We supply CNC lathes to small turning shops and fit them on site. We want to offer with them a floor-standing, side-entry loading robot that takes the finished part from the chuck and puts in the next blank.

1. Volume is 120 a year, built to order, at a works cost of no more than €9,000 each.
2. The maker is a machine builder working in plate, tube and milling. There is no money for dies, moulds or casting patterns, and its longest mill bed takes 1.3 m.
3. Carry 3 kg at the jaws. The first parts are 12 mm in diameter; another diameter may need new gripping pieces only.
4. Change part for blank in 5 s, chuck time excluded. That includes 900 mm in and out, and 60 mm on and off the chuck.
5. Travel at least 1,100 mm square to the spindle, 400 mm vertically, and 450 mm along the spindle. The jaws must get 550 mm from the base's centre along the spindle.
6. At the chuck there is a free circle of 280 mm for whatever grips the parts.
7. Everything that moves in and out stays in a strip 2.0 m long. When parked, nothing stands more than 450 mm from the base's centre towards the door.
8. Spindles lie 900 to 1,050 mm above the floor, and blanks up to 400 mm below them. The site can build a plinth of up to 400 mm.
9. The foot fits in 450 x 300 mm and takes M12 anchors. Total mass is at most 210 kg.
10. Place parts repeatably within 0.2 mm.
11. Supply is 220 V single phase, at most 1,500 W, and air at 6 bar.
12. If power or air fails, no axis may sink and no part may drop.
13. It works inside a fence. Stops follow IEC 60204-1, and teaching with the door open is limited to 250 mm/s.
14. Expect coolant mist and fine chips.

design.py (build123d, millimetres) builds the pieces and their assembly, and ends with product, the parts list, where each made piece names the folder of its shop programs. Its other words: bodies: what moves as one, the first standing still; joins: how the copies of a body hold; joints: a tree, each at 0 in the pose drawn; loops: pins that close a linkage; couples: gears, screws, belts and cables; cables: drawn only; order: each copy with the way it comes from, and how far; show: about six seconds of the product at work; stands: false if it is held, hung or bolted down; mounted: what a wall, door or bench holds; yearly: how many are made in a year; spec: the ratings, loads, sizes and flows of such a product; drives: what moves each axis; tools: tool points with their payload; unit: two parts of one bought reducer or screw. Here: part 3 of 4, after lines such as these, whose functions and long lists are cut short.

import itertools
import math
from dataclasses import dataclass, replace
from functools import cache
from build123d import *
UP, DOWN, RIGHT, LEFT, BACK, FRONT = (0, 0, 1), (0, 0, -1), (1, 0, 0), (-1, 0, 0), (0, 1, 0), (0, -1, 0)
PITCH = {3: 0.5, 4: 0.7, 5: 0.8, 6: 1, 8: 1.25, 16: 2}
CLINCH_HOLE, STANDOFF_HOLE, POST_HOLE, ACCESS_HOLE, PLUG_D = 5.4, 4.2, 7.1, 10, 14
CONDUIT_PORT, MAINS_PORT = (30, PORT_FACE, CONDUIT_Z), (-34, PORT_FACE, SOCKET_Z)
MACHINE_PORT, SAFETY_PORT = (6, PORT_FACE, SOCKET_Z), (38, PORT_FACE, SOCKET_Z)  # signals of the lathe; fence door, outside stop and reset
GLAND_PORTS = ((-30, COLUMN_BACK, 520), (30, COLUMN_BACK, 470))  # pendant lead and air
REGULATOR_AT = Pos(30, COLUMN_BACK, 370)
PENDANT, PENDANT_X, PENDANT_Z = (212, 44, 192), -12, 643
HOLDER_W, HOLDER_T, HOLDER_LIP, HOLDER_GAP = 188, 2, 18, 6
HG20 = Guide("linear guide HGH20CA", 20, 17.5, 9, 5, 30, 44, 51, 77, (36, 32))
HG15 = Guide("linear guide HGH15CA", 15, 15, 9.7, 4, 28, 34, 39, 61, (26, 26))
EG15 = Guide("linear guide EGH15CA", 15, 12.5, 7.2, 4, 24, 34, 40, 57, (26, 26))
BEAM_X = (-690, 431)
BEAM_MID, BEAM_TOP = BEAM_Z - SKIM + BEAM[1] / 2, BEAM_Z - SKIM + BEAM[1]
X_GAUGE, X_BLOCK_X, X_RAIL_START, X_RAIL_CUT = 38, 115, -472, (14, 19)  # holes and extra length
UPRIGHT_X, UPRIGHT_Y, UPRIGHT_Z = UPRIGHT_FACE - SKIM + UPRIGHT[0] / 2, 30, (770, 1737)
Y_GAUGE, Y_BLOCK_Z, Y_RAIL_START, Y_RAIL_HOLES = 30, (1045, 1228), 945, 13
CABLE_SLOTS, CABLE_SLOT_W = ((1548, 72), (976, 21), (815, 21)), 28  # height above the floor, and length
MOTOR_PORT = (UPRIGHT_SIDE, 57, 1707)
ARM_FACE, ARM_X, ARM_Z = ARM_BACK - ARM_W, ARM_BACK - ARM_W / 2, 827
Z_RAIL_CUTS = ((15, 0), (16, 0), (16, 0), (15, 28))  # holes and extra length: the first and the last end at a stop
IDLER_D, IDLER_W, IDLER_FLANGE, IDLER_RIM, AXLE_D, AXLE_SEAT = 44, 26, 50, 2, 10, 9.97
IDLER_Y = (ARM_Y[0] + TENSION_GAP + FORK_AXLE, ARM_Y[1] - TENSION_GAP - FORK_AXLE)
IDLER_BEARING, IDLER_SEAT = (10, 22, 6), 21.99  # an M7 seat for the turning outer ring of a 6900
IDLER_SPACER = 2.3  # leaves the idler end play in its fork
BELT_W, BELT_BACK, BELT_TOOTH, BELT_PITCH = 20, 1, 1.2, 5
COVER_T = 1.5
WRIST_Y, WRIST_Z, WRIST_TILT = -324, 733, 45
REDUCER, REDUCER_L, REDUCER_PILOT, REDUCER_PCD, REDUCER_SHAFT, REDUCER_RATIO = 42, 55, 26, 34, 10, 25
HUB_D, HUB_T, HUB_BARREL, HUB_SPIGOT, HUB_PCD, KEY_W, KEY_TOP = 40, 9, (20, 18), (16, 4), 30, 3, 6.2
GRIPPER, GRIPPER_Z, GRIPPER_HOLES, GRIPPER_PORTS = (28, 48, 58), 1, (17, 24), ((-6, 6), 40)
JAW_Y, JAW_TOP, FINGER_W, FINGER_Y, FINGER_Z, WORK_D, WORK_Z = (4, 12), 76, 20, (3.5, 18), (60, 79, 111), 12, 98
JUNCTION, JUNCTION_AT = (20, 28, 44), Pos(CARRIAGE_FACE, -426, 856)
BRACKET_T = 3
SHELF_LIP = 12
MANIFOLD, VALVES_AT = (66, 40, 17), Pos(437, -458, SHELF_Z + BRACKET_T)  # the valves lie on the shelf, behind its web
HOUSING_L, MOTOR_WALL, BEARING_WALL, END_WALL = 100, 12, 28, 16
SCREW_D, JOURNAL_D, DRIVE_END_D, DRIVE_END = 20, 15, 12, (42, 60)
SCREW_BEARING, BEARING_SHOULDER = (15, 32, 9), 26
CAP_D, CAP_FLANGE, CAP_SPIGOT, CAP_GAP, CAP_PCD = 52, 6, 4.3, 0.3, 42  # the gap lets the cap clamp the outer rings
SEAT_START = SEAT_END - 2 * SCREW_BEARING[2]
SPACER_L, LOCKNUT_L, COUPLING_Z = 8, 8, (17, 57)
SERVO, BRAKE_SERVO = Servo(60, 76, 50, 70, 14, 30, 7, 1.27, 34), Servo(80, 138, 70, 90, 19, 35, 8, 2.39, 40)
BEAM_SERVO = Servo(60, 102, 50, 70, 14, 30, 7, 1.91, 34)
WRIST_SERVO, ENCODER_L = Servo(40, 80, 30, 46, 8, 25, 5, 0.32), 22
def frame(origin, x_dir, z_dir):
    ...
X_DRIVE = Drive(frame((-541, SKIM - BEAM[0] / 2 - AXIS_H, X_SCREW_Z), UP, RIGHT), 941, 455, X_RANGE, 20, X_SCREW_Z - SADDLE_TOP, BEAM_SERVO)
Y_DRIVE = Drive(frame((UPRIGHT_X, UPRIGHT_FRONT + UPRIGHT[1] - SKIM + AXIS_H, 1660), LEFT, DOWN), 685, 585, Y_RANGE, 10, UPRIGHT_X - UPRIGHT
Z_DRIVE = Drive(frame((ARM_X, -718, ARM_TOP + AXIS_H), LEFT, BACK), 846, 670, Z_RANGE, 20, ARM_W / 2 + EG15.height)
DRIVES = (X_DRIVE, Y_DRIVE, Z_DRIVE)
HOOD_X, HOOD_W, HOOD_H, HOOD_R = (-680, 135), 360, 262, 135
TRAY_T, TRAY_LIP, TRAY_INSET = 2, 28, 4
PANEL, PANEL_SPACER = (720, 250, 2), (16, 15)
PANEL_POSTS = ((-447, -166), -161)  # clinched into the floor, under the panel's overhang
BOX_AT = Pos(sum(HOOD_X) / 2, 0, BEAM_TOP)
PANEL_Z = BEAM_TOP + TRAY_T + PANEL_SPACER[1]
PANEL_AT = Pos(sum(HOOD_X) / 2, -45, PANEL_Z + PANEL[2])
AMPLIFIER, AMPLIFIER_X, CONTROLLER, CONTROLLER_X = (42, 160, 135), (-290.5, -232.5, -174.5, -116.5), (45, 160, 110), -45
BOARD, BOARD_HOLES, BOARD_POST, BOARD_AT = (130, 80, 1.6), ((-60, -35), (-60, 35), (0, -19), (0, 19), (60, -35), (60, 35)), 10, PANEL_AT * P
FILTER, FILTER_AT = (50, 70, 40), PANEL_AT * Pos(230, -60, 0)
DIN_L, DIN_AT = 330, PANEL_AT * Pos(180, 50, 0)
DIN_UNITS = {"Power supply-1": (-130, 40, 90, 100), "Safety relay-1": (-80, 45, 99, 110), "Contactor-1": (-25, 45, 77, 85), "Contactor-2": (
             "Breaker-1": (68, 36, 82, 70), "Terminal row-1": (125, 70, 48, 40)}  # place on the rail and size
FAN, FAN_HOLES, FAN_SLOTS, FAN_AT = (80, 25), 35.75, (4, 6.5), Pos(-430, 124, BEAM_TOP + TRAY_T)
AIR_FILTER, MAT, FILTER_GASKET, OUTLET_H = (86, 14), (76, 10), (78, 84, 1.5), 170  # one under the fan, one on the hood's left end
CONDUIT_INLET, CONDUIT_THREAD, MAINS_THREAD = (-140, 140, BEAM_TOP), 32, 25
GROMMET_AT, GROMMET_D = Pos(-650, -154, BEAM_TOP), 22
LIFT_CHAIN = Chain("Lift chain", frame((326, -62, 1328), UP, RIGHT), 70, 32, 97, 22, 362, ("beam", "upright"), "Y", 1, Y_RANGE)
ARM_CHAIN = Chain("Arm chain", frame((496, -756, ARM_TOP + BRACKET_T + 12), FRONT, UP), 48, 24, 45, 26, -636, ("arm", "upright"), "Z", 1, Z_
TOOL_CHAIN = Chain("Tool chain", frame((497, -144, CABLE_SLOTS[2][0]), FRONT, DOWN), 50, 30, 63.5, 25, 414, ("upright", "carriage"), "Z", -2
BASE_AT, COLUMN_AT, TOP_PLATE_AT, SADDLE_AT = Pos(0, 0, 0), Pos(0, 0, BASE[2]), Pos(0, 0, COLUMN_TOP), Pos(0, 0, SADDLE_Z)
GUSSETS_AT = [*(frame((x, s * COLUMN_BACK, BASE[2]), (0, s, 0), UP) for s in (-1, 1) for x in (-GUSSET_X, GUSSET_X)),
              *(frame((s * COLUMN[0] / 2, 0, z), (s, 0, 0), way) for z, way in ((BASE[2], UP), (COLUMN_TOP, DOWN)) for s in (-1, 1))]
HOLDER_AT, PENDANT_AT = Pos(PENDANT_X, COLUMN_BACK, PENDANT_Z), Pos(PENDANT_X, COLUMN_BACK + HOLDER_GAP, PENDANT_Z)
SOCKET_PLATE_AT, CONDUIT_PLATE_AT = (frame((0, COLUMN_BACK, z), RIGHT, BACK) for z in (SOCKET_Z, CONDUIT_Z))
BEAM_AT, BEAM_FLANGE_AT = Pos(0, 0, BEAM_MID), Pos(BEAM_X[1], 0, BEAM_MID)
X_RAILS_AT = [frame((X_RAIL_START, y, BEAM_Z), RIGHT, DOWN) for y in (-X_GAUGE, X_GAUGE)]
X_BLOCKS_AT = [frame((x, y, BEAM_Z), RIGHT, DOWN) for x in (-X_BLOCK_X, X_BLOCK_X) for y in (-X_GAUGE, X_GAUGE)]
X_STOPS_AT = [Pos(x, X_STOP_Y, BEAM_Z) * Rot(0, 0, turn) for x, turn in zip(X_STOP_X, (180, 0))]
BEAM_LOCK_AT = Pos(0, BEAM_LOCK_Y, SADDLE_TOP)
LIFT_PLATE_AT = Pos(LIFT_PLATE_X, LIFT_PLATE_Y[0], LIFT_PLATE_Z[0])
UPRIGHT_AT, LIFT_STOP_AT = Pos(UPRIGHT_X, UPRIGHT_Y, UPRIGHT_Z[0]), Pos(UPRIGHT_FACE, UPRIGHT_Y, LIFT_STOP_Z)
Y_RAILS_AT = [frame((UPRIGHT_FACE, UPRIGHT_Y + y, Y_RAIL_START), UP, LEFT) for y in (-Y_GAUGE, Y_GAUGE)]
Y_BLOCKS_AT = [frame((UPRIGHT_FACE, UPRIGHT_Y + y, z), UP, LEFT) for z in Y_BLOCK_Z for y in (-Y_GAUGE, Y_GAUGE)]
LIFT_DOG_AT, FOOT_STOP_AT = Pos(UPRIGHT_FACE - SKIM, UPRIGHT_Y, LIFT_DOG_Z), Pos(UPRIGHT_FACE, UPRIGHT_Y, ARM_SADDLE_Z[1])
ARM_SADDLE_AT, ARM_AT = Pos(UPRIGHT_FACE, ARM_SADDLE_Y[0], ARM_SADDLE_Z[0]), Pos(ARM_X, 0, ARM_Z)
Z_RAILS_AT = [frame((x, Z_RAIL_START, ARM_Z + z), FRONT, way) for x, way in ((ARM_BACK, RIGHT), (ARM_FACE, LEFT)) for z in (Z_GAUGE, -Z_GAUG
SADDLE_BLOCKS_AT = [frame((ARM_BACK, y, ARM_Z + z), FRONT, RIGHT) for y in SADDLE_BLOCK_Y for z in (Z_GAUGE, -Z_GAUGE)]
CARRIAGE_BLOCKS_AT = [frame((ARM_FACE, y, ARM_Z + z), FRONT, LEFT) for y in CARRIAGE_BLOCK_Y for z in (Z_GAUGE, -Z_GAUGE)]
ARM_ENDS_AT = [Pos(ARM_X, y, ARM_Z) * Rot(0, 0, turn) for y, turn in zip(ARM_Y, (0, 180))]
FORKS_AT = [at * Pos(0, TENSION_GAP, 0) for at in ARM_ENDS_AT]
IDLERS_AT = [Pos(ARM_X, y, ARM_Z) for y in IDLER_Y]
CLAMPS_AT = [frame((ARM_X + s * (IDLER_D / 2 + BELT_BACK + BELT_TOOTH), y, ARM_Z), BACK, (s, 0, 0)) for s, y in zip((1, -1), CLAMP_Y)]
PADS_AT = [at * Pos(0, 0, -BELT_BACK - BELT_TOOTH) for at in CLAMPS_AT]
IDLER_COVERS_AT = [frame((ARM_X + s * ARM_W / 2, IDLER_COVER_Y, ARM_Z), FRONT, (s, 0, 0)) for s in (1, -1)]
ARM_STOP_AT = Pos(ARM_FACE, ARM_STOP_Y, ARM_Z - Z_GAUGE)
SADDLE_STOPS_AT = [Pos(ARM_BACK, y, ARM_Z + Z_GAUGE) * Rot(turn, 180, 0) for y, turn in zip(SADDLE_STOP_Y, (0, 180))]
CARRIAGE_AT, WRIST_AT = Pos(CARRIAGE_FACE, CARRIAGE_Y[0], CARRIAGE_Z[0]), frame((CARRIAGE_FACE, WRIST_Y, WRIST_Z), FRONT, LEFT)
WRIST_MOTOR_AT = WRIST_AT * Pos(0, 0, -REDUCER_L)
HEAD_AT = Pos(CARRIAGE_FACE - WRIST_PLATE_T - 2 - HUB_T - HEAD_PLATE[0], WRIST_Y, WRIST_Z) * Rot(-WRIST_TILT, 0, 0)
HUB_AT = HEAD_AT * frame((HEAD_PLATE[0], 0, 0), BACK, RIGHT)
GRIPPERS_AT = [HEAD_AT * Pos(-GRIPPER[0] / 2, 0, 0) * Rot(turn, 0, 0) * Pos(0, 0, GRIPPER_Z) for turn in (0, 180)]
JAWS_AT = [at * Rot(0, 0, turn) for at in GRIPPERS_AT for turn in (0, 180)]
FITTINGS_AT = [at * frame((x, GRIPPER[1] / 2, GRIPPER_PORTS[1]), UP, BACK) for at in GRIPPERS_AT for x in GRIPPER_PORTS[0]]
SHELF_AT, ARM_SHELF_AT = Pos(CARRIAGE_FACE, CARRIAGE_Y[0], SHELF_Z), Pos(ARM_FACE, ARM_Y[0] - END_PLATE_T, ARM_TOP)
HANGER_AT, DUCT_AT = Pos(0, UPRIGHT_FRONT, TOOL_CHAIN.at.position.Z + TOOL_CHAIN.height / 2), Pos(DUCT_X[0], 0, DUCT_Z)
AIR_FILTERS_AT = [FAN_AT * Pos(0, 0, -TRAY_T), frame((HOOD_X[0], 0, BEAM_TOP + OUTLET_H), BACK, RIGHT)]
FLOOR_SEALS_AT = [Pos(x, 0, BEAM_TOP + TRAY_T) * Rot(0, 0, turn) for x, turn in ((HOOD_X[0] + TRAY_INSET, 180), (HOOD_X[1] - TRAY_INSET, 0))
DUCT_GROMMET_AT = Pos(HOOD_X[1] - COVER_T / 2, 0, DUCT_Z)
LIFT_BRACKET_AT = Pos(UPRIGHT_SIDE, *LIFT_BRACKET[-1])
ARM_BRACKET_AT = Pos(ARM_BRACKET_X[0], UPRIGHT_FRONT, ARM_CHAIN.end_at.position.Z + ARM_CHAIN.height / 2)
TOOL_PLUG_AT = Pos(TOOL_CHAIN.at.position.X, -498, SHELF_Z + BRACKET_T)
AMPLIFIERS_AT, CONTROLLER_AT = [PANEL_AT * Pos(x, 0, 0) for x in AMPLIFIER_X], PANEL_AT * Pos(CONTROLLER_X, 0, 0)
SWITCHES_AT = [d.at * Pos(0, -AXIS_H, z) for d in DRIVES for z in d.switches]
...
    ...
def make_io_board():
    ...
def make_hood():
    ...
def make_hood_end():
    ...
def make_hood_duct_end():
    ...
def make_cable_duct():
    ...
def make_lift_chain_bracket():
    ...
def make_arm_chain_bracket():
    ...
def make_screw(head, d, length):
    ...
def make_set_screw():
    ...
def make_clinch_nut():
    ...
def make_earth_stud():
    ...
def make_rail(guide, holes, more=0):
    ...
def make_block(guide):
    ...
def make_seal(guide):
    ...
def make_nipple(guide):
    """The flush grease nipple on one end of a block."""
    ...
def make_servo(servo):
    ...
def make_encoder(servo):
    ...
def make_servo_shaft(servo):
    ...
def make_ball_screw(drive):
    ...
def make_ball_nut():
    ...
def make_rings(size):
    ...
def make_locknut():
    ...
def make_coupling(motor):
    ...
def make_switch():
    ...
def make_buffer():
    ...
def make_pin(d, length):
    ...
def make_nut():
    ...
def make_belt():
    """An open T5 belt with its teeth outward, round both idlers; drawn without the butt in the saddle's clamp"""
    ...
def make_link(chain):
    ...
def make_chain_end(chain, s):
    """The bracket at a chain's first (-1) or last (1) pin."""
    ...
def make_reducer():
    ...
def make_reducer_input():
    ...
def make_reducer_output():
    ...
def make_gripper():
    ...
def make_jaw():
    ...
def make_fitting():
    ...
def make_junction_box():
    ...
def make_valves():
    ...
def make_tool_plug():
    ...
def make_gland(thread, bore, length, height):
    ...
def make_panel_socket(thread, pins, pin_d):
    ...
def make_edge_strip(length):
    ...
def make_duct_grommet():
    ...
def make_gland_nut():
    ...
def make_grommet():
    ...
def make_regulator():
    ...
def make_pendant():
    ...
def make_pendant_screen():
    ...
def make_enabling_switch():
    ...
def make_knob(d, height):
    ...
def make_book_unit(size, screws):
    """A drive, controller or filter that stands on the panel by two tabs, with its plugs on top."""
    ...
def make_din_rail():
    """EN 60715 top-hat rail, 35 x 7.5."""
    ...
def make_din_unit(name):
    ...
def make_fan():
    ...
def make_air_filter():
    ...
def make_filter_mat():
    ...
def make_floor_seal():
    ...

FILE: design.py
def make_blanking_plug():
    with BuildPart() as plug:
        turned([(0, -1.5), (ACCESS_HOLE, -1.5), (ACCESS_HOLE + 1.2, 0), (ACCESS_HOLE, 0), (ACCESS_HOLE, TRAY_T), (PLUG_D, TRAY_T), (PLUG_D, TRAY_T + 2), (0, TRAY_T + 2)])
    return plug.part


# Order of assembly; each step also says which body its copies move with
BODIES, SCREW_PLACES, DOWEL_PLACES, DOWEL_JOINS = {"pedestal": []}, {}, {}, []


def along(way, travel):
    return [v * travel for v in way]


def copies(name, *numbers):
    return [f"{name}-{n}" for n in numbers or (1,)]


def put(body, names, way=None, travel=60, **more):
    names = copies(names) if isinstance(names, str) else names
    if body:
        BODIES.setdefault(body, []).extend(names)
    return {"put": names, **({"from": list(way), "travel": travel} if way else {}), **more}


def drive_in(body, screws, travel=None, aside=None):
    """Screws go in along their axis; where that way is short, they come from aside."""
    placed = SCREW_PLACES.setdefault(screws.name, [])
    names = copies(screws.name, *range(len(placed) + 1, len(placed) + len(screws.places) + 1))
    placed += [p * Pos(0, 0, screws.grip) for p in screws.places]
    way, travel = [round(v, 4) for v in Plane(screws.places[0]).z_dir], travel or screws.length + screws.sunk + 1
    return put(body, names, path=[along(way, travel), aside]) if aside else put(body, names, way, travel)


def press_in(body, dowels, piece):
    placed = DOWEL_PLACES.setdefault(dowels.name, [])
    names = copies(dowels.name, *range(len(placed) + 1, len(placed) + len(dowels.places) + 1))
    placed += [p * Pos(0, 0, -dowels.deep) for p in dowels.places]
    DOWEL_JOINS.extend([name, f"{piece}-1", "press"] for name in names)
    return put(body, names, direction(dowels.places[0], UP), dowels.length + 1)


def unit(parts, way=None, travel=60):
    """The parts of one bought unit, each with its body, put in together."""
    for body, name in parts:
        BODIES.setdefault(body, []).append(name)
    return put(None, [name for _, name in parts], way, travel)


def group(name, steps, way=None, travel=60, **more):
    return [{"group": name, "steps": steps}, put(None, ["@" + name], way, travel, **more)]


def slide_on(body, name, numbers, way, travel):
    return [put(body, copies(f"{name} block", n) + copies(f"{name} block seal", 2 * n - 1, 2 * n) + copies(f"{name} block nipple", n), way, travel) for n in numbers]


def direction(at, local):
    return [round(v, 4) for v in (at * Pos(local)).position - at.position]


def coupling_of(n):
    """Beam and arm share their coupling; the lift has a larger one."""
    return ("Coupling-1", "Lift coupling-1", "Coupling-2")[n - 1]


def motor_parts(n):
    return [f"{('Beam servo', 'Brake servo', 'Servo')[n - 1]}{part}-1" for part in ("", " encoder", " shaft")]


def fit_switches(n, link):
    drive, first = DRIVES[n - 1], sum(len(d.switches) for d in DRIVES[:n - 1]) + 1
    return [put(link, copies("Limit switch", *range(first, first + len(drive.switches))), drive.top, 25), drive_in(link, drive_screws(drive)[2])]


def build_drive(n, link, holder, screw):
    drive, turning = DRIVES[n - 1], f"{link} screw"
    out, back, off = drive.axis, along(drive.axis, -1), along(drive.top, 65)
    (foot, end_foot, _), (dowels, end_dowels) = drive_screws(drive), drive_dowels(drive)
    housing, end, bed = (("Beam housing", "Beam end block-1", "Beam"), ("Lift housing", "End block-1", "Upright"), ("Drive housing", "End block-2", "Arm body"))[n - 1]
    nuts = [put(link, copies("Nut M6", 1, 2), RIGHT, 15), put(link, copies("Nut M6", 3, 4), LEFT, 15)] if drive is Z_DRIVE else []
    case, encoder, shaft = motor_parts(n)
    # the end bearing is pressed on by its inner ring on the bench, with the screw's drive end on the anvil
    spindle = [unit([(turning, f"{screw} ball screw-1"), (holder, f"{screw} ball nut-1")]),
               unit([(turning, f"End bearing inner-{n}"), (link, f"End bearing outer-{n}")], out, 20)]
    return [put(link, housing, drive.top, 25), press_in(link, dowels, bed), *nuts, drive_in(link, foot),
            *(unit([(turning, f"Thrust bearing inner-{k}"), (link, f"Thrust bearing outer-{k}")], out, 30) for k in (2 * n - 1, 2 * n)),
            put(link, copies("Bearing cap", n), out, 20), drive_in(link, CAP_SCREWS.at(drive.at)),
            *group(f"{screw.lower()} spindle", spindle, out, drive.span + 100),
            put(turning, copies("Bearing spacer", n), back, 90), put(turning, copies("Locknut", n), back, 80),
            put(turning, [coupling_of(n)], back, 70),
            unit([(link, case), (link, encoder), (turning, shaft)], back, 40), drive_in(link, MOTOR_SCREWS[drive.motor].at(drive.at), drive.motor.length + ENCODER_L + 20),
            put(link, [end], path=[along(out, 20), off]), press_in(link, end_dowels, bed), drive_in(link, end_foot), drive_in(holder, NUT_SCREWS.at(drive.nut_at), aside=off)]


def fit_cover(drive, link, name, way):
    near, far = COVER_SCREWS[drive]
    return [put(link, name, way, 90), drive_in(link, near.at(drive.at)), drive_in(link, far.at(drive.end_at))]


def build_idler(n):
    idler = f"idler {n}"
    lower, upper = (unit([("arm", f"Idler bearing inner-{k}"), (idler, f"Idler bearing outer-{k}")], way, 15) for k, way in ((2 * n - 1, DOWN), (2 * n, UP)))
    wheel = [put(idler, copies("Idler", n)), lower, put("arm", copies("Idler sleeve", n), UP, 25), upper]
    return group(f"fork {n}", [put("arm", copies("Idler fork", n)), *group(f"wheel {n}", wheel, RIGHT, 60), put("arm", copies("Idler spacer", 2 * n - 1, 2 * n), RIGHT, 40),
                               put("arm", copies("Idler axle", n), UP, 50)], (FRONT, BACK)[n - 1], 90)


def close_arm_end(n):
    at = ARM_ENDS_AT[n - 1]
    return [put("arm", copies("Arm end plate", n), (FRONT, BACK)[n - 1], 20), *(drive_in("arm", s.at(at)) for s in (END_PLATE_SCREWS, PULL_SCREWS, PUSH_SCREWS))]


def fit_stop(name, n, buffer, at, screws):
    """A stop with its buffer, on a face of the arm."""
    return [*group(f"{name.lower()} {n}", [put("arm", copies(name, n)), put("arm", copies("Buffer", buffer), direction(at, BACK), 10)], direction(at, LEFT)), drive_in("arm", screws.at(at))]


def clamp_belt(n, body, way):
    return [put(body, copies("Belt clamp", n), way, 30), drive_in(body, PAD_SCREWS.at(CLAMPS_AT[n - 1]))]


def build_gripper(n):
    at, jaws = GRIPPERS_AT[n - 1], (2 * n - 1, 2 * n)
    steps = [put("head", copies("Gripper", n)), *(put(f"jaw {k}", copies("Gripper jaw", k), direction(JAWS_AT[k - 1], BACK), 45) for k in jaws),
             put("head", copies("Jaw switch", n), direction(at, DOWN), 50), put("head", copies("Air fitting", *jaws), direction(at, BACK), 15)]
    for k in jaws:
        steps += [put(f"jaw {k}", copies("Finger", k), direction(JAWS_AT[k - 1], BACK), 25), drive_in(f"jaw {k}", FINGER_SCREWS.at(JAWS_AT[k - 1]))]
    return [press_in("head", GRIPPER_DOWELS.at(at), "Head plate"), *group(f"gripper {n}", steps, LEFT, 40)]


def link_body(chain, k):
    return chain.bodies[0] if k < 0 else chain.bodies[1] if k == chain.links else f"{chain.name.lower()} link {k + 1}"


def hang_chain(chain):
    first, last = chain.bodies
    return [put(first, f"{chain.name} start", in_place="threaded"), drive_in(first, START_SCREWS[chain]),
            *(put(link_body(chain, k), copies(f"{chain.name} link", k + 1), in_place="threaded") for k in range(chain.links)),
            put(last, f"{chain.name} end", in_place="threaded"), drive_in(last, END_SCREWS[chain])]


def weld_stud(body, piece):
    return put(body, copies("Earth stud", list(STUDS_AT).index(piece) + 1), direction(STUDS_AT[piece], UP), 20)


def fit_air_filter(n):
    return put("beam", copies("Air filter", n) + copies("Air filter mat", n) + copies("Air filter gasket", n), direction(AIR_FILTERS_AT[n - 1], DOWN), 20)


def press_nuts(first, places):
    return [put("beam", copies("Clinch nut", *(n for n, _ in row)), way, 8)
            for way, row in itertools.groupby(enumerate(places, first), lambda nut: direction(nut[1], UP))]


EDGE_STRIPS = ["Upper edge strip-1", *copies("Lower edge strip", 1, 2)]
ORDER = [
    put("pedestal", "Base plate"), put("pedestal", "Column", UP), put("pedestal", "Earth stud", BACK, 110), put("pedestal", "Top plate", UP),
    *(put("pedestal", copies("Gusset", n), direction(at, RIGHT), 100) for n, at in enumerate(GUSSETS_AT, 1)), drive_in("pedestal", LEVELLING),
    press_in("pedestal", SADDLE_DOWELS, "Top plate"), put("pedestal", copies("Cable gland", 1, 2), BACK, 20),
    *group("sockets", [put("pedestal", "Socket plate"), weld_stud("pedestal", "Socket plate"), *(put("pedestal", f"{name} socket", BACK, 20) for name in ("Mains", "Machine", "Safety"))], BACK),
    *group("conduit", [put("pedestal", "Conduit plate"), put("pedestal", "Conduit gland", BACK, 20)], BACK), drive_in("pedestal", PORT_PLATE_SCREWS.at(SOCKET_PLATE_AT, CONDUIT_PLATE_AT)),
    put("pedestal", "Filter regulator", BACK, 20), drive_in("pedestal", REGULATOR_SCREWS.at(REGULATOR_AT)),
    put("pedestal", "Pendant holder", BACK, 20), drive_in("pedestal", HOLDER_SCREWS),
    put("pedestal", ["Pendant-1", "Pendant screen-1", "Pendant handwheel-1", "Pendant key switch-1", "Pendant enabling switch-1"], path=[[0, 0, HOLDER_LIP + 2], [0, 80, 0]]),
    *group("beam", [
        put("beam", "Beam"), put("beam", "Beam flange", RIGHT), put("beam", "Beam cap", LEFT), weld_stud("beam", "Beam"),
        put("beam", copies("Beam rail", 1, 2), DOWN, 30), drive_in("beam", X_RAIL_SCREWS), *slide_on("pedestal", "Beam", (3, 4, 1, 2), LEFT, 900),
        put("beam", copies("Beam stop", 1, 2), DOWN), drive_in("beam", X_STOP_SCREWS.at(*X_STOPS_AT)),
        put("beam", copies("Buffer", 1), RIGHT, 10), put("beam", copies("Buffer", 2), LEFT, 10),
        put("pedestal", "Saddle", DOWN), drive_in("pedestal", X_BLOCK_SCREWS),
        put("pedestal", "Nut post", FRONT, 80), drive_in("pedestal", POST_SCREWS.at(X_DRIVE.nut_at))], UP),
    drive_in("pedestal", SADDLE_SCREWS), put("pedestal", "Beam lock", BACK), drive_in("pedestal", BEAM_LOCK_SCREWS), drive_in("pedestal", LOCK_SCREW_KEPT), *fit_switches(1, "beam"), *build_drive(1, "beam", "pedestal", "Beam"), *fit_cover(X_DRIVE, "beam", "Beam screw cover", FRONT),
    press_in("beam", LIFT_PLATE_DOWELS, "Beam flange"), put("beam", "Lift plate", RIGHT), drive_in("beam", LIFT_PLATE_SCREWS),
    put("beam", "Lift nut bracket", RIGHT), drive_in("beam", Y_NUT_SCREWS.at(Y_DRIVE.nut_at)),
    put("beam", "Lift home switch", UP, 20), drive_in("beam", SWITCH_SCREWS.at(HOME_SWITCH_AT)),
    *group("upright", [
        put("upright", "Upright"), put("upright", "Upright cap", UP), weld_stud("upright", "Upright"),
        put("upright", copies("Lift rail", 1, 2), LEFT, 30), drive_in("upright", Y_RAIL_SCREWS), *slide_on("beam", "Lift", (3, 4, 1, 2), DOWN, 520),
        put("upright", "Lift stop", LEFT), drive_in("upright", LIFT_STOP_SCREWS.at(LIFT_STOP_AT)), put("upright", copies("Buffer", 3, 4), DOWN, 10),
        put("upright", "Foot stop", LEFT), drive_in("upright", FOOT_STOP_SCREWS.at(FOOT_STOP_AT)), put("upright", copies("Buffer", 8), UP, 10),
        press_in("upright", ARM_SADDLE_DOWELS, "Upright"), put("upright", "Lift dog", LEFT), drive_in("upright", LIFT_DOG_SCREWS.at(LIFT_DOG_AT)),
        put("upright", EDGE_STRIPS, FRONT, 15), put("upright", "Motor lead gland", RIGHT, 20), *fit_switches(2, "upright")], RIGHT, 160),
    drive_in("beam", Y_BLOCK_SCREWS), *build_drive(2, "upright", "beam", "Lift"), *fit_cover(Y_DRIVE, "upright", "Lift screw cover", BACK),
    *group("arm saddle", [put("upright", "Arm saddle"), put("upright", "Arm nut bracket", LEFT), drive_in("upright", Z_NUT_SCREWS.at(Z_DRIVE.nut_at))], LEFT),
    drive_in("upright", ARM_SADDLE_SCREWS),
    *group("arm", [
        put("arm", "Arm body"),
        *(step for name, way, screws in zip(("Saddle rail-1", "Arm rail-1", "Arm rail-2", "Carriage rail-1"), (RIGHT, RIGHT, LEFT, LEFT), Z_RAIL_SCREWS)
          for step in (put("arm", [name], way, 20), drive_in("arm", screws))),
        *slide_on("upright", "Arm", (1, 2, 3, 4), BACK, 400), *slide_on("carriage", "Arm", (5, 6, 7, 8), BACK, 830),
        *build_idler(1), *build_idler(2), put("upright", "Clamp pad", RIGHT, 30), put("carriage", copies("Clamp pad", 2), LEFT, 30),
        # the open belt is threaded through both forks, and its ends meet on the saddle's pad
        put("arm", "Doubling belt", in_place="threaded"), *close_arm_end(1), *close_arm_end(2),
        *clamp_belt(1, "upright", RIGHT), *clamp_belt(2, "carriage", LEFT),
        *fit_stop("Arm stop", 1, 5, ARM_STOP_AT, ARM_STOP_SCREWS), *(step for n, at in enumerate(SADDLE_STOPS_AT, 1) for step in fit_stop("Saddle stop", n, 5 + n, at, SADDLE_STOP_SCREWS)),
        *(step for n, way in ((1, RIGHT), (2, LEFT)) for step in (put("arm", copies("Idler cover", n), way, 30), drive_in("arm", IDLER_COVER_SCREWS.at(IDLER_COVERS_AT[n - 1])))),
        *group("arm shelf", [put("arm", "Arm shelf"), weld_stud("arm", "Arm shelf")], UP), drive_in("arm", ARM_SHELF_SCREWS), *fit_switches(3, "arm")],
        path=[[-30, 0, 0], [0, 0, -150]]),
    drive_in("upright", SADDLE_BLOCK_SCREWS), drive_in("upright", CLAMP_SCREWS.at(CLAMPS_AT[0])),
    *build_drive(3, "arm", "upright", "Arm"), *fit_cover(Z_DRIVE, "arm", "Arm screw cover", LEFT),
    put("carriage", "Carriage plate", LEFT), drive_in("carriage", CARRIAGE_BLOCK_SCREWS), drive_in("carriage", CLAMP_SCREWS.at(CLAMPS_AT[1])),
    press_in("carriage", WRIST_PLATE_DOWELS, "Carriage plate"), put("carriage", "Wrist plate", LEFT), drive_in("carriage", WRIST_PLATE_SCREWS),
    unit([("carriage", "Reducer-1"), ("wrist rotor", "Reducer input-1"), ("head", "Reducer output-1")], RIGHT, 40), drive_in("carriage", REDUCER_SCREWS.at(WRIST_AT)),
    unit([("carriage", "Wrist servo-1"), ("carriage", "Wrist servo encoder-1"), ("wrist rotor", "Wrist servo shaft-1")], RIGHT, 40),
    drive_in("carriage", WRIST_MOTOR_SCREWS.at(WRIST_MOTOR_AT)),
    put("head", "Wrist hub", LEFT, 40), put("head", "Set screw", direction(HUB_AT, RIGHT), 20),
    put("head", "Head plate", LEFT, 20), drive_in("head", HUB_SCREWS.at(HUB_AT)), *build_gripper(1), *build_gripper(2),
    put("head", "Face plate", LEFT, 20), drive_in("head", GRIPPER_SCREWS.at(*GRIPPERS_AT)),
    put("carriage", "Junction box", LEFT, 30), drive_in("carriage", JUNCTION_SCREWS.at(JUNCTION_AT)),
    *group("shelf", [put("carriage", "Tool shelf"), put("carriage", "Shelf web", FRONT, 20), weld_stud("carriage", "Tool shelf"),
                     put("carriage", "Valve block", UP, 30), drive_in("carriage", VALVE_SCREWS.at(VALVES_AT))], LEFT, 160), drive_in("carriage", SHELF_SCREWS),
    put("carriage", "Tool plug", path=[[0, 0, SHELF_LIP + 3], [70, 0, 0]]), drive_in("carriage", TOOL_PLUG_SCREWS.at(TOOL_PLUG_AT)),
    *group("floor", [put("beam", "Box floor"), weld_stud("beam", "Box floor"), *press_nuts(1, FLOOR_NUTS), put("beam", copies("Panel post", 1, 2), DOWN, 20)], UP),
    put("beam", copies("Conduit gland", 2), DOWN, 20), put("beam", "Gland nut", UP, 20), put("beam", "Grommet", UP, 20),
    put("beam", copies("Blanking plug", 1, 2), UP, 10), put("beam", copies("Floor seal", 1, 2), UP, 30),
    fit_air_filter(1), put("beam", "Fan", UP), drive_in("beam", FAN_SCREWS.at(AIR_FILTERS_AT[0])), put("beam", copies("Box spacer", *range(1, 9)), UP, 30),
    *group("panel", [
        put("beam", "Box panel"), put("beam", copies("Standoff", *range(1, 7)), DOWN, 15), *press_nuts(len(FLOOR_NUTS) + 1, PANEL_NUTS),
        put("beam", "Mounting rail", UP, 20), drive_in("beam", DIN_SCREWS.at(DIN_AT)), *(put("beam", [name], RIGHT, DIN_L + 10) for name in DIN_UNITS)], UP),
    drive_in("beam", PANEL_SCREWS), drive_in("beam", PANEL_POST_SCREWS),
    put("beam", copies("Servo drive", 1, 2, 3, 4) + copies("Controller"), UP), drive_in("beam", UNIT_SCREWS.at(*AMPLIFIERS_AT, CONTROLLER_AT)),
    put("beam", "Mains filter", UP), drive_in("beam", FILTER_SCREWS.at(FILTER_AT)),
    put("beam", "IO board", UP), drive_in("beam", BOARD_SCREWS.at(BOARD_AT * Pos(0, 0, BOARD_POST - PANEL[2]))),
    put("beam", "Cable duct", UP), drive_in("beam", DUCT_SCREWS), put("beam", "Duct grommet", UP, 70),
    put("upright", "Lift chain bracket", RIGHT), drive_in("upright", LIFT_BRACKET_SCREWS),
    put("upright", "Arm chain bracket", FRONT), drive_in("upright", ARM_BRACKET_SCREWS), put("upright", "Chain hanger", FRONT), drive_in("upright", HANGER_SCREWS),
    *hang_chain(TOOL_CHAIN), *hang_chain(ARM_CHAIN), put("beam", copies("Box spacer", 9, 10), LEFT, 30), *hang_chain(LIFT_CHAIN),
    *group("hood", [put("beam", "Hood"), put("beam", "Hood end", LEFT, 20), put("beam", "Hood duct end", RIGHT, 20), weld_stud("beam", "Hood duct end"),
                    fit_air_filter(2), drive_in("beam", OUTLET_SCREWS.at(AIR_FILTERS_AT[1]))], UP, 300),
    *(drive_in("beam", screws) for screws in HOOD_SCREWS)]


def placed(places, piece):
    return [p * piece for p in places]


def screws_of(head, d, length):
    return placed(SCREW_PLACES[f"{head} screw M{d}x{length}"], make_screw(head, d, length))


def dowels_of(d, length):
    return placed(DOWEL_PLACES[f"Dowel {d}x{length}"], make_pin(d, length))


def on_drives(z, drives=DRIVES):
    return [d.at * Pos(0, 0, h) for d in drives for h in (z if isinstance(z, tuple) else [z])]


def on_rail(name):
    return DIN_AT * Pos(DIN_UNITS[name][0], 0, 0)


def at_both_ends(places):
    return [p * Rot(0, 0, turn) for p in places for turn in (0, 180)]


MOTORS_AT = (X_DRIVE.at * Rot(0, 0, 90), Y_DRIVE.at * Rot(0, 0, 90), Z_DRIVE.at)
IDLER_BEARINGS_AT = [p * Pos(0, 0, z) for p in IDLERS_AT for z in (-IDLER_W / 2, IDLER_W / 2 - IDLER_BEARING[2])]
JAW_SWITCH_AT = Pos(9, 1.5 - GRIPPER[1] / 2, 20)

if __name__ == "__main__":
    screw_rings, idler_rings = make_rings(SCREW_BEARING), make_rings(IDLER_BEARING)
    assembly = Compound(children=[
        BASE_AT * make_base_plate(),  # Base plate-1
        COLUMN_AT * make_column(),  # Column-1
        *placed(GUSSETS_AT, make_gusset()),  # Gusset
        TOP_PLATE_AT * make_top_plate(),  # Top plate-1
        SADDLE_AT * make_saddle(),  # Saddle-1
        HOLDER_AT * make_pendant_holder(),  # Pendant holder-1
        PENDANT_AT * make_pendant(),  # Pendant-1
        PENDANT_AT * make_pendant_screen(),  # Pendant screen-1
        PENDANT_AT * frame((-PENDANT[0] / 2, 12, 114), UP, LEFT) * make_knob(21, 6),  # Pendant handwheel-1
        PENDANT_AT * frame((-PENDANT[0] / 2, 12, 159), UP, LEFT) * make_knob(16, 4),  # Pendant key switch-1
        PENDANT_AT * make_enabling_switch(),  # Pendant enabling switch-1
        SOCKET_PLATE_AT * make_socket_plate(),  # Socket plate-1
        CONDUIT_PLATE_AT * make_conduit_plate(),  # Conduit plate-1
        frame(MAINS_PORT, RIGHT, BACK) * make_panel_socket(MAINS_THREAD, 3, 3),  # Mains socket-1
        frame(MACHINE_PORT, RIGHT, BACK) * make_panel_socket(16, 12, 1),  # Machine socket-1
        frame(SAFETY_PORT, RIGHT, BACK) * make_panel_socket(16, 12, 1),  # Safety socket-1
        *placed(STUDS_AT.values(), make_earth_stud()),  # Earth stud
        *placed([frame(CONDUIT_PORT, RIGHT, BACK), frame(CONDUIT_INLET, RIGHT, DOWN)], make_gland(CONDUIT_THREAD, 26, 10, 34)),  # Conduit gland
        *placed(spots(BACK, GLAND_PORTS), make_gland(16, 9, 8, 25)),  # Cable gland
        REGULATOR_AT * make_regulator(),  # Filter regulator-1
        BEAM_AT * make_beam(),  # Beam-1
        BEAM_FLANGE_AT * make_beam_flange(),  # Beam flange-1

        BEAM_AT * Pos(BEAM_X[0], 0, 0) * make_beam_cap(),  # Beam cap-1
        *placed(X_STOPS_AT, make_beam_stop()),  # Beam stop
        BEAM_LOCK_AT * make_beam_lock(),  # Beam lock-1
        *placed(X_RAILS_AT, make_rail(HG20, *X_RAIL_CUT)),  # Beam rail
        *placed(X_BLOCKS_AT, make_block(HG20)),  # Beam block
        *placed(at_both_ends(X_BLOCKS_AT), make_seal(HG20)),  # Beam block seal
        *placed(at_both_ends(X_BLOCKS_AT)[1::2], make_nipple(HG20)),  # Beam block nipple
        *placed(BUFFERS_AT, make_buffer()),  # Buffer
        *placed(SWITCHES_AT, make_switch()),  # Limit switch
        HOME_SWITCH_AT * make_switch(),  # Lift home switch-1
        X_DRIVE.at * make_beam_housing(),  # Beam housing-1
        Z_DRIVE.at * make_drive_housing(),  # Drive housing-1
        *placed([Z_DRIVE.at * p * Rot(180, 0, 0) for p in Z_FOOT_BOLTS.places], make_nut()),  # Nut M6
        Y_DRIVE.at * make_lift_housing(),  # Lift housing-1
        X_DRIVE.end_at * make_beam_end_block(),  # Beam end block-1
        *placed([d.end_at for d in DRIVES[1:]], make_end_block()),  # End block
        *placed(on_drives(HOUSING_L + CAP_GAP), make_bearing_cap()),  # Bearing cap
        *placed(on_drives((SEAT_START, SEAT_START + SCREW_BEARING[2])), screw_rings[0]),  # Thrust bearing inner
        *placed(on_drives((SEAT_START, SEAT_START + SCREW_BEARING[2])), screw_rings[1]),  # Thrust bearing outer
        *placed([d.end_at for d in DRIVES], screw_rings[0]),  # End bearing inner
        *placed([d.end_at for d in DRIVES], screw_rings[1]),  # End bearing outer
        *placed(on_drives(SEAT_START - SPACER_L), make_bearing_spacer()),  # Bearing spacer
        *placed(on_drives(SEAT_START - SPACER_L - LOCKNUT_L), make_locknut()),  # Locknut
        *placed(on_drives(0, DRIVES[::2]), make_coupling(SERVO)),  # Coupling
        Y_DRIVE.at * make_coupling(BRAKE_SERVO),  # Lift coupling-1
        MOTORS_AT[0] * make_servo(BEAM_SERVO),  # Beam servo-1
        MOTORS_AT[0] * make_encoder(BEAM_SERVO),  # Beam servo encoder-1
        MOTORS_AT[0] * make_servo_shaft(BEAM_SERVO),  # Beam servo shaft-1
        MOTORS_AT[2] * make_servo(SERVO),  # Servo-1
        MOTORS_AT[2] * make_encoder(SERVO),  # Servo encoder-1
        MOTORS_AT[2] * make_servo_shaft(SERVO),  # Servo shaft-1
        MOTORS_AT[1] * make_servo(BRAKE_SERVO),  # Brake servo-1
        MOTORS_AT[1] * make_encoder(BRAKE_SERVO),  # Brake servo encoder-1
        MOTORS_AT[1] * make_servo_shaft(BRAKE_SERVO),  # Brake servo shaft-1
        X_DRIVE.at * make_ball_screw(X_DRIVE),  # Beam ball screw-1
        Y_DRIVE.at * make_ball_screw(Y_DRIVE),  # Lift ball screw-1
        Z_DRIVE.at * make_ball_screw(Z_DRIVE),  # Arm ball screw-1
        X_DRIVE.nut_at * make_ball_nut(),  # Beam ball nut-1
        Y_DRIVE.nut_at * make_ball_nut(),  # Lift ball nut-1
        Z_DRIVE.nut_at * make_ball_nut(),  # Arm ball nut-1
        X_DRIVE.nut_at * make_nut_post(),  # Nut post-1
        Y_DRIVE.nut_at * make_lift_nut_bracket(),  # Lift nut bracket-1
        Z_DRIVE.nut_at * make_arm_nut_bracket(),  # Arm nut bracket-1
        X_DRIVE.at * make_beam_screw_cover(),  # Beam screw cover-1
        Y_DRIVE.at * make_lift_screw_cover(),  # Lift screw cover-1
        Z_DRIVE.at * make_arm_screw_cover(),  # Arm screw cover-1
        LIFT_PLATE_AT * make_lift_plate(),  # Lift plate-1
        UPRIGHT_AT * make_upright(),  # Upright-1
        Pos(UPRIGHT_X, UPRIGHT_Y, UPRIGHT_Z[1]) * make_upright_cap(),  # Upright cap-1
        frame(MOTOR_PORT, UP, RIGHT) * make_gland(MAINS_THREAD, 18, 6, 18),  # Motor lead gland-1
        EDGES_AT[0] * make_edge_strip(CABLE_SLOTS[0][1]),  # Upper edge strip-1
        *placed(EDGES_AT[1:], make_edge_strip(CABLE_SLOTS[1][1])),  # Lower edge strip
        LIFT_STOP_AT * make_lift_stop(),  # Lift stop-1
        FOOT_STOP_AT * make_foot_stop(),  # Foot stop-1
        LIFT_DOG_AT * make_lift_dog(),  # Lift dog-1
        *placed(Y_RAILS_AT, make_rail(HG15, Y_RAIL_HOLES)),  # Lift rail
        *placed(Y_BLOCKS_AT, make_block(HG15)),  # Lift block
        *placed(at_both_ends(Y_BLOCKS_AT), make_seal(HG15)),  # Lift block seal
        *placed(at_both_ends(Y_BLOCKS_AT)[1::2], make_nipple(HG15)),  # Lift block nipple
        ARM_SADDLE_AT * make_arm_saddle(),  # Arm saddle-1
        ARM_AT * make_arm_body(),  # Arm body-1
        *placed(Z_RAILS_AT[1:3], make_rail(EG15, *Z_RAIL_CUTS[1])),  # Arm rail
        Z_RAILS_AT[0] * make_rail(EG15, *Z_RAIL_CUTS[0]),  # Saddle rail-1
        Z_RAILS_AT[3] * make_rail(EG15, *Z_RAIL_CUTS[3]),  # Carriage rail-1
        *placed(SADDLE_BLOCKS_AT + CARRIAGE_BLOCKS_AT, make_block(EG15)),  # Arm block
        *placed(at_both_ends(SADDLE_BLOCKS_AT + CARRIAGE_BLOCKS_AT), make_seal(EG15)),  # Arm block seal
        *placed(SADDLE_BLOCKS_AT + CARRIAGE_BLOCKS_AT, make_nipple(EG15)),  # Arm block nipple
        *placed(ARM_ENDS_AT, make_arm_end_plate()),  # Arm end plate
        *placed(FORKS_AT, make_idler_fork()),  # Idler fork
        *placed(IDLERS_AT, make_idler()),  # Idler
        *placed(IDLER_BEARINGS_AT, idler_rings[0]),  # Idler bearing inner
        *placed(IDLER_BEARINGS_AT, idler_rings[1]),  # Idler bearing outer
        *placed([p * Pos(0, 0, z) for p in IDLERS_AT for z in (-IDLER_W / 2 - IDLER_SPACER, IDLER_W / 2)], make_idler_spacer()),  # Idler spacer
        *placed([p * Pos(0, 0, IDLER_BEARING[2] - IDLER_W / 2) for p in IDLERS_AT], make_idler_sleeve()),  # Idler sleeve
        *placed([p * Pos(0, 0, -22.5) for p in IDLERS_AT], make_pin(AXLE_D, 45)),  # Idler axle
        Pos(ARM_X, sum(IDLER_Y) / 2, ARM_Z - BELT_W / 2) * make_belt(),  # Doubling belt-1
        *placed(CLAMPS_AT, make_belt_clamp()),  # Belt clamp
        *placed(PADS_AT, make_clamp_pad()),  # Clamp pad
        *placed(IDLER_COVERS_AT, make_idler_cover()),  # Idler cover
        ARM_STOP_AT * make_arm_stop(),  # Arm stop-1
        *placed(SADDLE_STOPS_AT, make_saddle_stop()),  # Saddle stop
        ARM_SHELF_AT * make_arm_shelf(),  # Arm shelf-1
        HANGER_AT * make_chain_hanger(),  # Chain hanger-1
        CARRIAGE_AT * make_carriage_plate(),  # Carriage plate-1
        WRIST_AT * make_wrist_plate(),  # Wrist plate-1
        WRIST_AT * make_reducer(),  # Reducer-1
        WRIST_AT * make_reducer_input(),  # Reducer input-1
        WRIST_AT * Rot(0, 0, WRIST_TILT + 180) * make_reducer_output(),  # Reducer output-1
        WRIST_MOTOR_AT * make_servo(WRIST_SERVO),  # Wrist servo-1
        WRIST_MOTOR_AT * make_encoder(WRIST_SERVO),  # Wrist servo encoder-1
        WRIST_MOTOR_AT * make_servo_shaft(WRIST_SERVO),  # Wrist servo shaft-1
        HUB_AT * make_wrist_hub(),  # Wrist hub-1
        HUB_AT * frame((KEY_TOP + 12, 0, HUB_T / 2), UP, RIGHT) * make_set_screw(),  # Set screw-1
        HEAD_AT * make_head_plate(),  # Head plate-1
        HEAD_AT * Pos(-GRIPPER[0], 0, 0) * make_face_plate(),  # Face plate-1
        *placed(GRIPPERS_AT, make_gripper()),  # Gripper
        *placed(JAWS_AT, make_jaw()),  # Gripper jaw
        *placed(JAWS_AT, make_finger()),  # Finger
        *placed([p * JAW_SWITCH_AT for p in GRIPPERS_AT], make_knob(4.0, 22)),  # Jaw switch
        *placed(FITTINGS_AT, make_fitting()),  # Air fitting
        JUNCTION_AT * make_junction_box(),  # Junction box-1
        VALVES_AT * make_valves(),  # Valve block-1
        SHELF_AT * make_tool_shelf(),  # Tool shelf-1
        SHELF_AT * Pos(0, 0, BRACKET_T) * make_shelf_web(),  # Shelf web-1
        TOOL_PLUG_AT * make_tool_plug(),  # Tool plug-1
        BOX_AT * make_box_floor(),  # Box floor-1
        PANEL_AT * make_box_panel(),  # Box panel-1
        *placed([*(p * Pos(0, 0, TRAY_T) for p in PANEL_SCREWS.places), *DUCT_SCREWS.places, *START_SCREWS[LIFT_CHAIN].places], make_box_spacer()),  # Box spacer
        *placed(FLOOR_NUTS + PANEL_NUTS, make_clinch_nut()),  # Clinch nut
        BOX_AT * make_hood(),  # Hood-1
        Pos(HOOD_X[0], 0, BEAM_TOP) * make_hood_end(),  # Hood end-1
        Pos(HOOD_X[1] - COVER_T, 0, BEAM_TOP) * make_hood_duct_end(),  # Hood duct end-1
        Pos(CONDUIT_INLET) * Pos(0, 0, TRAY_T) * make_gland_nut(),  # Gland nut-1
        GROMMET_AT * make_grommet(),  # Grommet-1
        FAN_AT * make_fan(),  # Fan-1
        *placed(AIR_FILTERS_AT, make_air_filter()),  # Air filter
        *placed(AIR_FILTERS_AT, make_filter_mat()),  # Air filter mat
        *placed([p * Pos(0, 0, -1) for p in AIR_FILTERS_AT], sleeve(*FILTER_GASKET)),  # Air filter gasket
        *placed(FLOOR_SEALS_AT, make_floor_seal()),  # Floor seal
        *placed(KEY_HOLES_AT, make_blanking_plug()),  # Blanking plug
        *placed(grid(UP, *PANEL_POSTS, BEAM_TOP), sleeve(4, POST_HOLE, PANEL_Z - BEAM_TOP)),  # Panel post
        *placed(AMPLIFIERS_AT, make_book_unit(AMPLIFIER, UNIT_SCREWS)),  # Servo drive
        CONTROLLER_AT * make_book_unit(CONTROLLER, UNIT_SCREWS),  # Controller-1
        FILTER_AT * make_book_unit(FILTER, FILTER_SCREWS),  # Mains filter-1
        DIN_AT * make_din_rail(),  # Mounting rail-1
        on_rail("Power supply-1") * make_din_unit("Power supply-1"),  # Power supply-1
        on_rail("Safety relay-1") * make_din_unit("Safety relay-1"),  # Safety relay-1
        *placed(map(on_rail, copies("Contactor", 1, 2)), make_din_unit("Contactor-1")),  # Contactor
        on_rail("Breaker-1") * make_din_unit("Breaker-1"),  # Breaker-1
        on_rail("Terminal row-1") * make_din_unit("Terminal row-1"),  # Terminal row-1
        *placed(BOARD_SCREWS.at(BOARD_AT * Pos(0, 0, -PANEL[2])).places, sleeve(3, STANDOFF_HOLE, BOARD_POST)),  # Standoff
        BOARD_AT * Pos(0, 0, BOARD_POST - PANEL[2]) * make_io_board(),  # IO board-1
        DUCT_AT * make_cable_duct(),  # Cable duct-1
        DUCT_GROMMET_AT * make_duct_grommet(),  # Duct grommet-1
        LIFT_BRACKET_AT * make_lift_chain_bracket(),  # Lift chain bracket-1
        ARM_BRACKET_AT * make_arm_chain_bracket(),  # Arm chain bracket-1
        LIFT_CHAIN.at * make_chain_end(LIFT_CHAIN, -1),  # Lift chain start-1
        *placed(LIFT_CHAIN.places(), make_link(LIFT_CHAIN)),  # Lift chain link
        LIFT_CHAIN.end_at * make_chain_end(LIFT_CHAIN, 1),  # Lift chain end-1
        ARM_CHAIN.at * make_chain_end(ARM_CHAIN, -1),  # Arm chain start-1
        *placed(ARM_CHAIN.places(), make_link(ARM_CHAIN)),  # Arm chain link
        ARM_CHAIN.end_at * make_chain_end(ARM_CHAIN, 1),  # Arm chain end-1
        TOOL_CHAIN.at * make_chain_end(TOOL_CHAIN, -1),  # Tool chain start-1
        *placed(TOOL_CHAIN.places(), make_link(TOOL_CHAIN)),  # Tool chain link
        TOOL_CHAIN.end_at * make_chain_end(TOOL_CHAIN, 1),  # Tool chain end-1
        *screws_of("Button", 3, 8),  # Button screw M3x8
        *screws_of("Button", 4, 6),  # Button screw M4x6
        *screws_of("Button", 4, 8),  # Button screw M4x8
        *screws_of("Button", 4, 12),  # Button screw M4x12
        *screws_of("Button", 4, 25),  # Button screw M4x25
        *screws_of("Button", 4, 40),  # Button screw M4x40
        *screws_of("Button", 5, 10),  # Button screw M5x10
        *screws_of("Button", 5, 12),  # Button screw M5x12
        *screws_of("Cap", 3, 8),  # Cap screw M3x8
        *screws_of("Cap", 3, 10),  # Cap screw M3x10
        *screws_of("Cap", 3, 16),  # Cap screw M3x16
        *screws_of("Cap", 3, 20),  # Cap screw M3x20
        *screws_of("Cap", 3, 25),  # Cap screw M3x25
        *screws_of("Cap", 4, 8),  # Cap screw M4x8
        *screws_of("Cap", 4, 12),  # Cap screw M4x12
        *screws_of("Cap", 4, 16),  # Cap screw M4x16
        *screws_of("Cap", 4, 20),  # Cap screw M4x20
        *screws_of("Cap", 4, 35),  # Cap screw M4x35
        *screws_of("Cap", 5, 12),  # Cap screw M5x12
        *screws_of("Cap", 5, 16),  # Cap screw M5x16
        *screws_of("Cap", 5, 20),  # Cap screw M5x20
        *screws_of("Cap", 5, 25),  # Cap screw M5x25
        *screws_of("Cap", 6, 12),  # Cap screw M6x12
        *screws_of("Cap", 6, 16),  # Cap screw M6x16
        *screws_of("Cap", 6, 20),  # Cap screw M6x20
        *screws_of("Cap", 6, 25),  # Cap screw M6x25
        *screws_of("Cap", 6, 30),  # Cap screw M6x30
        *screws_of("Cap", 6, 40),  # Cap screw M6x40
        *screws_of("Cap", 6, 45),  # Cap screw M6x45
        *screws_of("Cap", 8, 20),  # Cap screw M8x20
        *screws_of("Cap", 16, 25),  # Cap screw M16x25
        *dowels_of(4, 12),  # Dowel 4x12
        *dowels_of(6, 24),  # Dowel 6x24
        *dowels_of(8, 16),  # Dowel 8x16
        *dowels_of(8, 20),  # Dowel 8x20
    ])


def xyz(at, local=(0, 0, 0)):
    return [round(v, 3) for v in (at * Pos(local)).position]


def made(material, finish, *names):
    return {name: {"folder": name.lower().replace(" ", "_"), "material": material, "finish": finish} for name in names}


def bought(name, material, finish, grams, threads=None):
    return {"bought": name, "material": material, "finish": finish, "grams": grams, **({"threads": threads} if threads else {})}


def female(screws, depth):
    return [{"male": False, "d": screws.d, "pitch": PITCH[screws.d], "from": xyz(p), "to": xyz(p, (0, 0, -depth))} for p in screws.places]


def thread(male, d, pitch, z0, z1):
    return [{"male": male, "d": d, "pitch": pitch, "from": [0, 0, z0], "to": [0, 0, z1]}]


def guide_parts(name, guide, rail_grams, block_grams):
    return {f"{name} rail": bought(guide.name, "bearing steel 100Cr6", GROUND, rail_grams),
            f"{name} block": bought(guide.name, "bearing steel 100Cr6", GROUND, block_grams, female(block_screws(guide, 0), 5.5)),
            f"{name} block seal": bought(guide.name, "acetal (POM)", "#d0281e plastic", 8),
            f"{name} block nipple": bought(guide.name, "steel C45", "zinc steel", 0.5)}


def servo_parts(name, what, finish, grams):
    return {name: bought(what, "aluminium A380", finish, grams[0]), f"{name} encoder": bought(what, "PBT-GF30", "black plastic", grams[1]),
            f"{name} shaft": bought(what, "steel C45", "steel", grams[2])}


def screw_parts(name, drive):
    what = f"ball screw 20 x {drive.lead} with flanged nut, ends machined, {name.lower()} axis"
    return {f"{name} ball screw": bought(what, "steel C45", "steel", round(2.2 * (drive.span - 50)), thread(True, JOURNAL_D, 1, DRIVE_END[1], SEAT_START - 4)),
            f"{name} ball nut": bought(what, "bearing steel 100Cr6", "steel", 330)}


def chain_parts(chain, grams):
    what = f"cable chain {chain.height} x {chain.width}, R{chain.radius}, {chain.links} links with end brackets"
    return {f"{chain.name} link": bought(what, "PA6-GF30", CHAIN_BLACK, grams),
            f"{chain.name} start": bought(what, "PA6-GF30", CHAIN_BLACK, grams, female(CHAIN_SCREWS[chain, -1], 11)),
            f"{chain.name} end": bought(what, *(("zinc", "zinc", 60) if chain is TOOL_CHAIN else ("PA6-GF30", CHAIN_BLACK, grams)), female(CHAIN_SCREWS[chain, 1], 11))}


GROUND, BRACKET_STEEL = "polished steel", "structural steel S355"
STEEL, SHEET, GALVANISED, ALUMINIUM = "mild steel S235", "steel DC01", "galvanised steel DX51D", "aluminium 6061-T6"
WHITE, RED, ANODISED, BLACK, CHAIN_BLACK = "#e6e7ec paint", "#b01822 paint", "aluminium", "blackened steel", "#1c1c1c plastic"
REDUCER_NAME, PENDANT_NAME = "planetary reducer, 42 mm, 25:1, clamp hub for 8 mm", "teach pendant, 7.5 inch, 24 V, with stop button, mode key and three-position enabling switch"
GRIPPER_NAME = "parallel gripper cylinder, oval piston of 5 cm2, double-acting with closing spring, rack-linked jaws, 10 mm stroke, 180 N a jaw at 6 bar"
ENCODER_NAME, FILTER_NAME = "17-bit multi-turn absolute encoder", "louvred filter for an 80 mm fan, IP54, with its mat and gasket"
PIECES = {
    **made(STEEL, WHITE, "Base plate", "Column", "Gusset", "Top plate", "Beam", "Beam flange", "Beam cap", "Upright", "Upright cap", "Socket plate", "Conduit plate"),
    **made(BRACKET_STEEL, WHITE, "Arm shelf", "Chain hanger", "Tool shelf", "Shelf web", "Arm chain bracket"),
    **made(BRACKET_STEEL, RED, "Cable duct", "Lift chain bracket"), **made(SHEET, WHITE, "Pendant holder"),
    **made(SHEET, RED, "Hood", "Hood end", "Hood duct end", "Beam screw cover", "Lift screw cover", "Arm screw cover", "Idler cover"),
    **made(GALVANISED, "zinc steel", "Box floor", "Box panel"),
    **made(ALUMINIUM, ANODISED, "Saddle", "Beam stop", "Beam lock", "Beam housing", "Drive housing", "Lift housing", "Beam end block", "End block", "Nut post", "Lift nut bracket", "Arm nut bracket", "Lift plate",
           "Lift stop", "Foot stop", "Saddle stop", "Arm saddle", "Arm body", "Arm end plate", "Idler fork", "Idler", "Belt clamp", "Arm stop", "Carriage plate", "Wrist plate", "Face plate", "Box spacer"),
    **made("steel C45", BLACK, "Bearing cap", "Bearing spacer", "Idler spacer", "Idler sleeve", "Wrist hub"), **made(STEEL, BLACK, "Head plate", "Clamp pad", "Lift dog"),
    **made("alloy steel 42CrMo4", "nickel", "Finger"), **made("FR4", "green plastic", "IO board"),
    **guide_parts("Beam", HG20, 1850, 284), **guide_parts("Lift", HG15, 1100, 164), **guide_parts("Arm", EG15, 1170, 134),
    "Saddle rail": bought(EG15.name, "bearing steel 100Cr6", GROUND, 1095), "Carriage rail": bought(EG15.name, "bearing steel 100Cr6", GROUND, 1130),
    **servo_parts("Beam servo", f"servo motor 220 V 600 W, 1.91 N m, rotor of 0.8 kg cm2, {ENCODER_NAME}", "black paint", (1500, 100, 180)),
    **servo_parts("Servo", f"servo motor 220 V 400 W, 1.27 N m, {ENCODER_NAME}", "black paint", (1070, 100, 130)),
    **servo_parts("Brake servo", f"servo motor 220 V 750 W, 2.39 N m, {ENCODER_NAME}, 24 V brake of 3.2 N m", ANODISED, (2750, 150, 300)),
    **servo_parts("Wrist servo", f"servo motor 220 V 100 W, 0.32 N m, {ENCODER_NAME}, 24 V brake of 0.32 N m", "black paint", (540, 40, 40)),
    **screw_parts("Beam", X_DRIVE), **screw_parts("Lift", Y_DRIVE), **screw_parts("Arm", Z_DRIVE),
    **chain_parts(LIFT_CHAIN, 34), **chain_parts(ARM_CHAIN, 18), **chain_parts(TOOL_CHAIN, 24),
    "Thrust bearing inner": bought("angular contact ball bearing 7002, sealed", "bearing steel 100Cr6", "steel", 11),
    "Thrust bearing outer": bought("angular contact ball bearing 7002, sealed", "bearing steel 100Cr6", "steel", 20),
    **{f"{name} bearing {ring}": {"bought": f"BEARING {size}"} for name, size in (("End", 6002), ("Idler", 6900)) for ring in ("inner", "outer")},
    "Locknut": bought("bearing locknut M15 x 1 with set screw", "steel C45", BLACK, 13, thread(False, JOURNAL_D, 1, 0, LOCKNUT_L)),
    "Coupling": bought("disc coupling 34 mm, clamp hubs 14 and 12", "aluminium 7075-T6", ANODISED, 85),
    "Lift coupling": bought("disc coupling 40 mm, clamp hubs 19 and 12", "aluminium 7075-T6", ANODISED, 115),
    "Reducer": bought(REDUCER_NAME, "aluminium A380", "black paint", 230, female(REDUCER_SCREWS, 8) + female(WRIST_MOTOR_SCREWS.at(Pos(0, 0, -REDUCER_L)), 8)),
    "Reducer input": bought(REDUCER_NAME, "steel C45", "steel", 40), "Reducer output": bought(REDUCER_NAME, "steel C45", "steel", 80),
    "Gripper": bought(GRIPPER_NAME, ALUMINIUM, ANODISED, 200, female(PORT_THREADS, 5)),
    "Gripper jaw": bought(GRIPPER_NAME, "stainless steel 420", "steel", 31, female(FINGER_SCREWS, JAW_Y[1] - JAW_Y[0])),
    "Jaw switch": bought("magnetic switch 24 V with clamp screw, for a 4 mm groove", "PBT-GF30", "yellow plastic", 1),
    "Air fitting": bought("swivel elbow push-in fitting M5, 4 mm tube", "PBT-GF30", "white plastic", 4, thread(True, 5, 0.8, 0, -4)),
    "Valve block": bought("two 5/2 double-solenoid valves 24 V 1 W, 10 mm wide, on a plug-in manifold with non-return valve, pressure switch and silencer", ALUMINIUM, "black plastic", 200),
    "Junction box": bought("junction box 24 V with keyed sockets for the tool lead, the valves' lead and two sensors", "PBT-GF30", "#9fb0c4 plastic", 35),
    "Tool plug": bought("strain relief sleeve for leads and air, on a foot", "PA6", "white plastic", 30),
    **{name: bought(f"inductive proximity switch 24 V, 17 mm square, 4 mm on all metals, {face} sensing", "ABS", "orange plastic", 20)
       for name, face in (("Limit switch", "top"), ("Lift home switch", "front"))},
    "Earth stud": bought("weld stud M5 x 12 with ring lug and lock nut", STEEL, "steel", 4), "Clinch nut": {"bought": "CLINCH M4"},
    **{f"{name} edge strip": bought("U-section edge strip, closed to a ring", "rubber EPDM", "black rubber", grams) for name, grams in (("Upper", 5), ("Lower", 3))},
    **{f"{name} socket": bought(f"12-pole signal socket 24 V, keyed {key}, M16", "PA6 V0", finish, 15, thread(True, 16, 1.5, 0, -8))
       for name, key, finish in (("Machine", "A", "black plastic"), ("Safety", "B", "yellow plastic"))},
    "Buffer": bought("polyurethane buffer 14 x 8 with M4 stud", "TPU", "#c8b428 plastic", 3, thread(True, 4, 0.7, 0, -BUFFER_STUD.length)),
    "Doubling belt": bought("open-ended toothed belt T5, 444 teeth, 20 wide, steel cords", "TPU", "black rubber", 100),
    "Idler axle": bought("ground parallel pin 10 h6 x 45, sizes of ISO 2338", "steel C45", "steel", 28), "Set screw": {"bought": "ISO4026 M4x12"}, "Standoff": {"bought": f"STANDOFF M3x{BOARD_POST}"},
    "Panel post": {"bought": f"STANDOFF M4x{PANEL_Z - BEAM_TOP:g}"}, "Nut M6": {"bought": "ISO4032 M6", "finish": "zinc steel"},
    **{name: {"bought": f"ISO2338 {name.split()[-1]}"} for name in DOWEL_PLACES},
    "Pendant": bought(PENDANT_NAME, "ABS", "#b8372c plastic", 900), "Pendant screen": bought(PENDANT_NAME, "PC", "dark grey plastic", 60),
    "Pendant handwheel": bought(PENDANT_NAME, "ABS", "black plastic", 10), "Pendant key switch": bought(PENDANT_NAME, "zinc", "chrome", 5),
    "Pendant enabling switch": bought(PENDANT_NAME, "ABS", "yellow plastic", 5),
    "Mains socket": bought("mains inlet 250 V 16 A, keyed, M25", "PA6 V0", "black plastic", 40, thread(True, MAINS_THREAD, 1.5, 0, -8)),
    "Conduit gland": bought("conduit gland M32", "PA6", "black plastic", 25, thread(True, CONDUIT_THREAD, 1.5, 0, -10)),
    "Motor lead gland": bought("four-hole cable gland M25", "PA6", "black plastic", 10, thread(True, MAINS_THREAD, 1.5, 0, -6)),
    "Gland nut": bought("gland locknut M32", "PA6", "black plastic", 5, thread(False, CONDUIT_THREAD, 1.5, 0, 6)),

    "Cable gland": bought("cable gland M16", "PA6", "black plastic", 8, thread(True, 16, 1.5, 0, -8)),
    "Grommet": bought("split three-hole grommet 22", "rubber EPDM", "black rubber", 3), "Filter regulator": bought("air filter regulator G1/4 with gauge and lockable shut-off and vent valve", "aluminium A380", "light grey paint", 300),
    "Duct grommet": bought("split multi-cable grommet 80 x 60", "rubber EPDM", "black rubber", 55),
    "Air filter": bought(FILTER_NAME, "ABS V0", "light grey plastic", 45, female(FAN_SCREWS, MAT[1])), "Air filter mat": bought(FILTER_NAME, "foam", "white plastic", 2),
    "Air filter gasket": bought(FILTER_NAME, "foam", "black rubber", 0.2),
    "Floor seal": bought("self-adhesive closed-cell sponge strip", "foam", "black rubber", 2), "Blanking plug": bought("blanking plug for a 10 mm hole", "rubber EPDM", "black rubber", 1),
    "Servo drive": bought("servo drive 220 V for motors to 750 W, 15 A peak, with safe torque off, separate control supply, dynamic brake and braking resistor", "ABS V0", "dark grey plastic", 900),
    "Controller": bought("four-axis motion controller 24 V 10 W, bus and Ethernet", "ABS V0", "light grey plastic", 700),
    "Mains filter": bought("mains filter 250 V 10 A", GALVANISED, "zinc steel", 250), "Mounting rail": bought("top-hat rail 35 x 7.5", GALVANISED, "zinc steel", 110),
    "Power supply": bought("power supply 220 V to 24 V 3 A, rail clip", "ABS V0", "light grey plastic", 330),
    "Safety relay": bought("two-channel safety relay 24 V for stop, door and enabling switch, with delayed contacts and monitored reset, rail clip", "PA6 V0", "yellow plastic", 320),
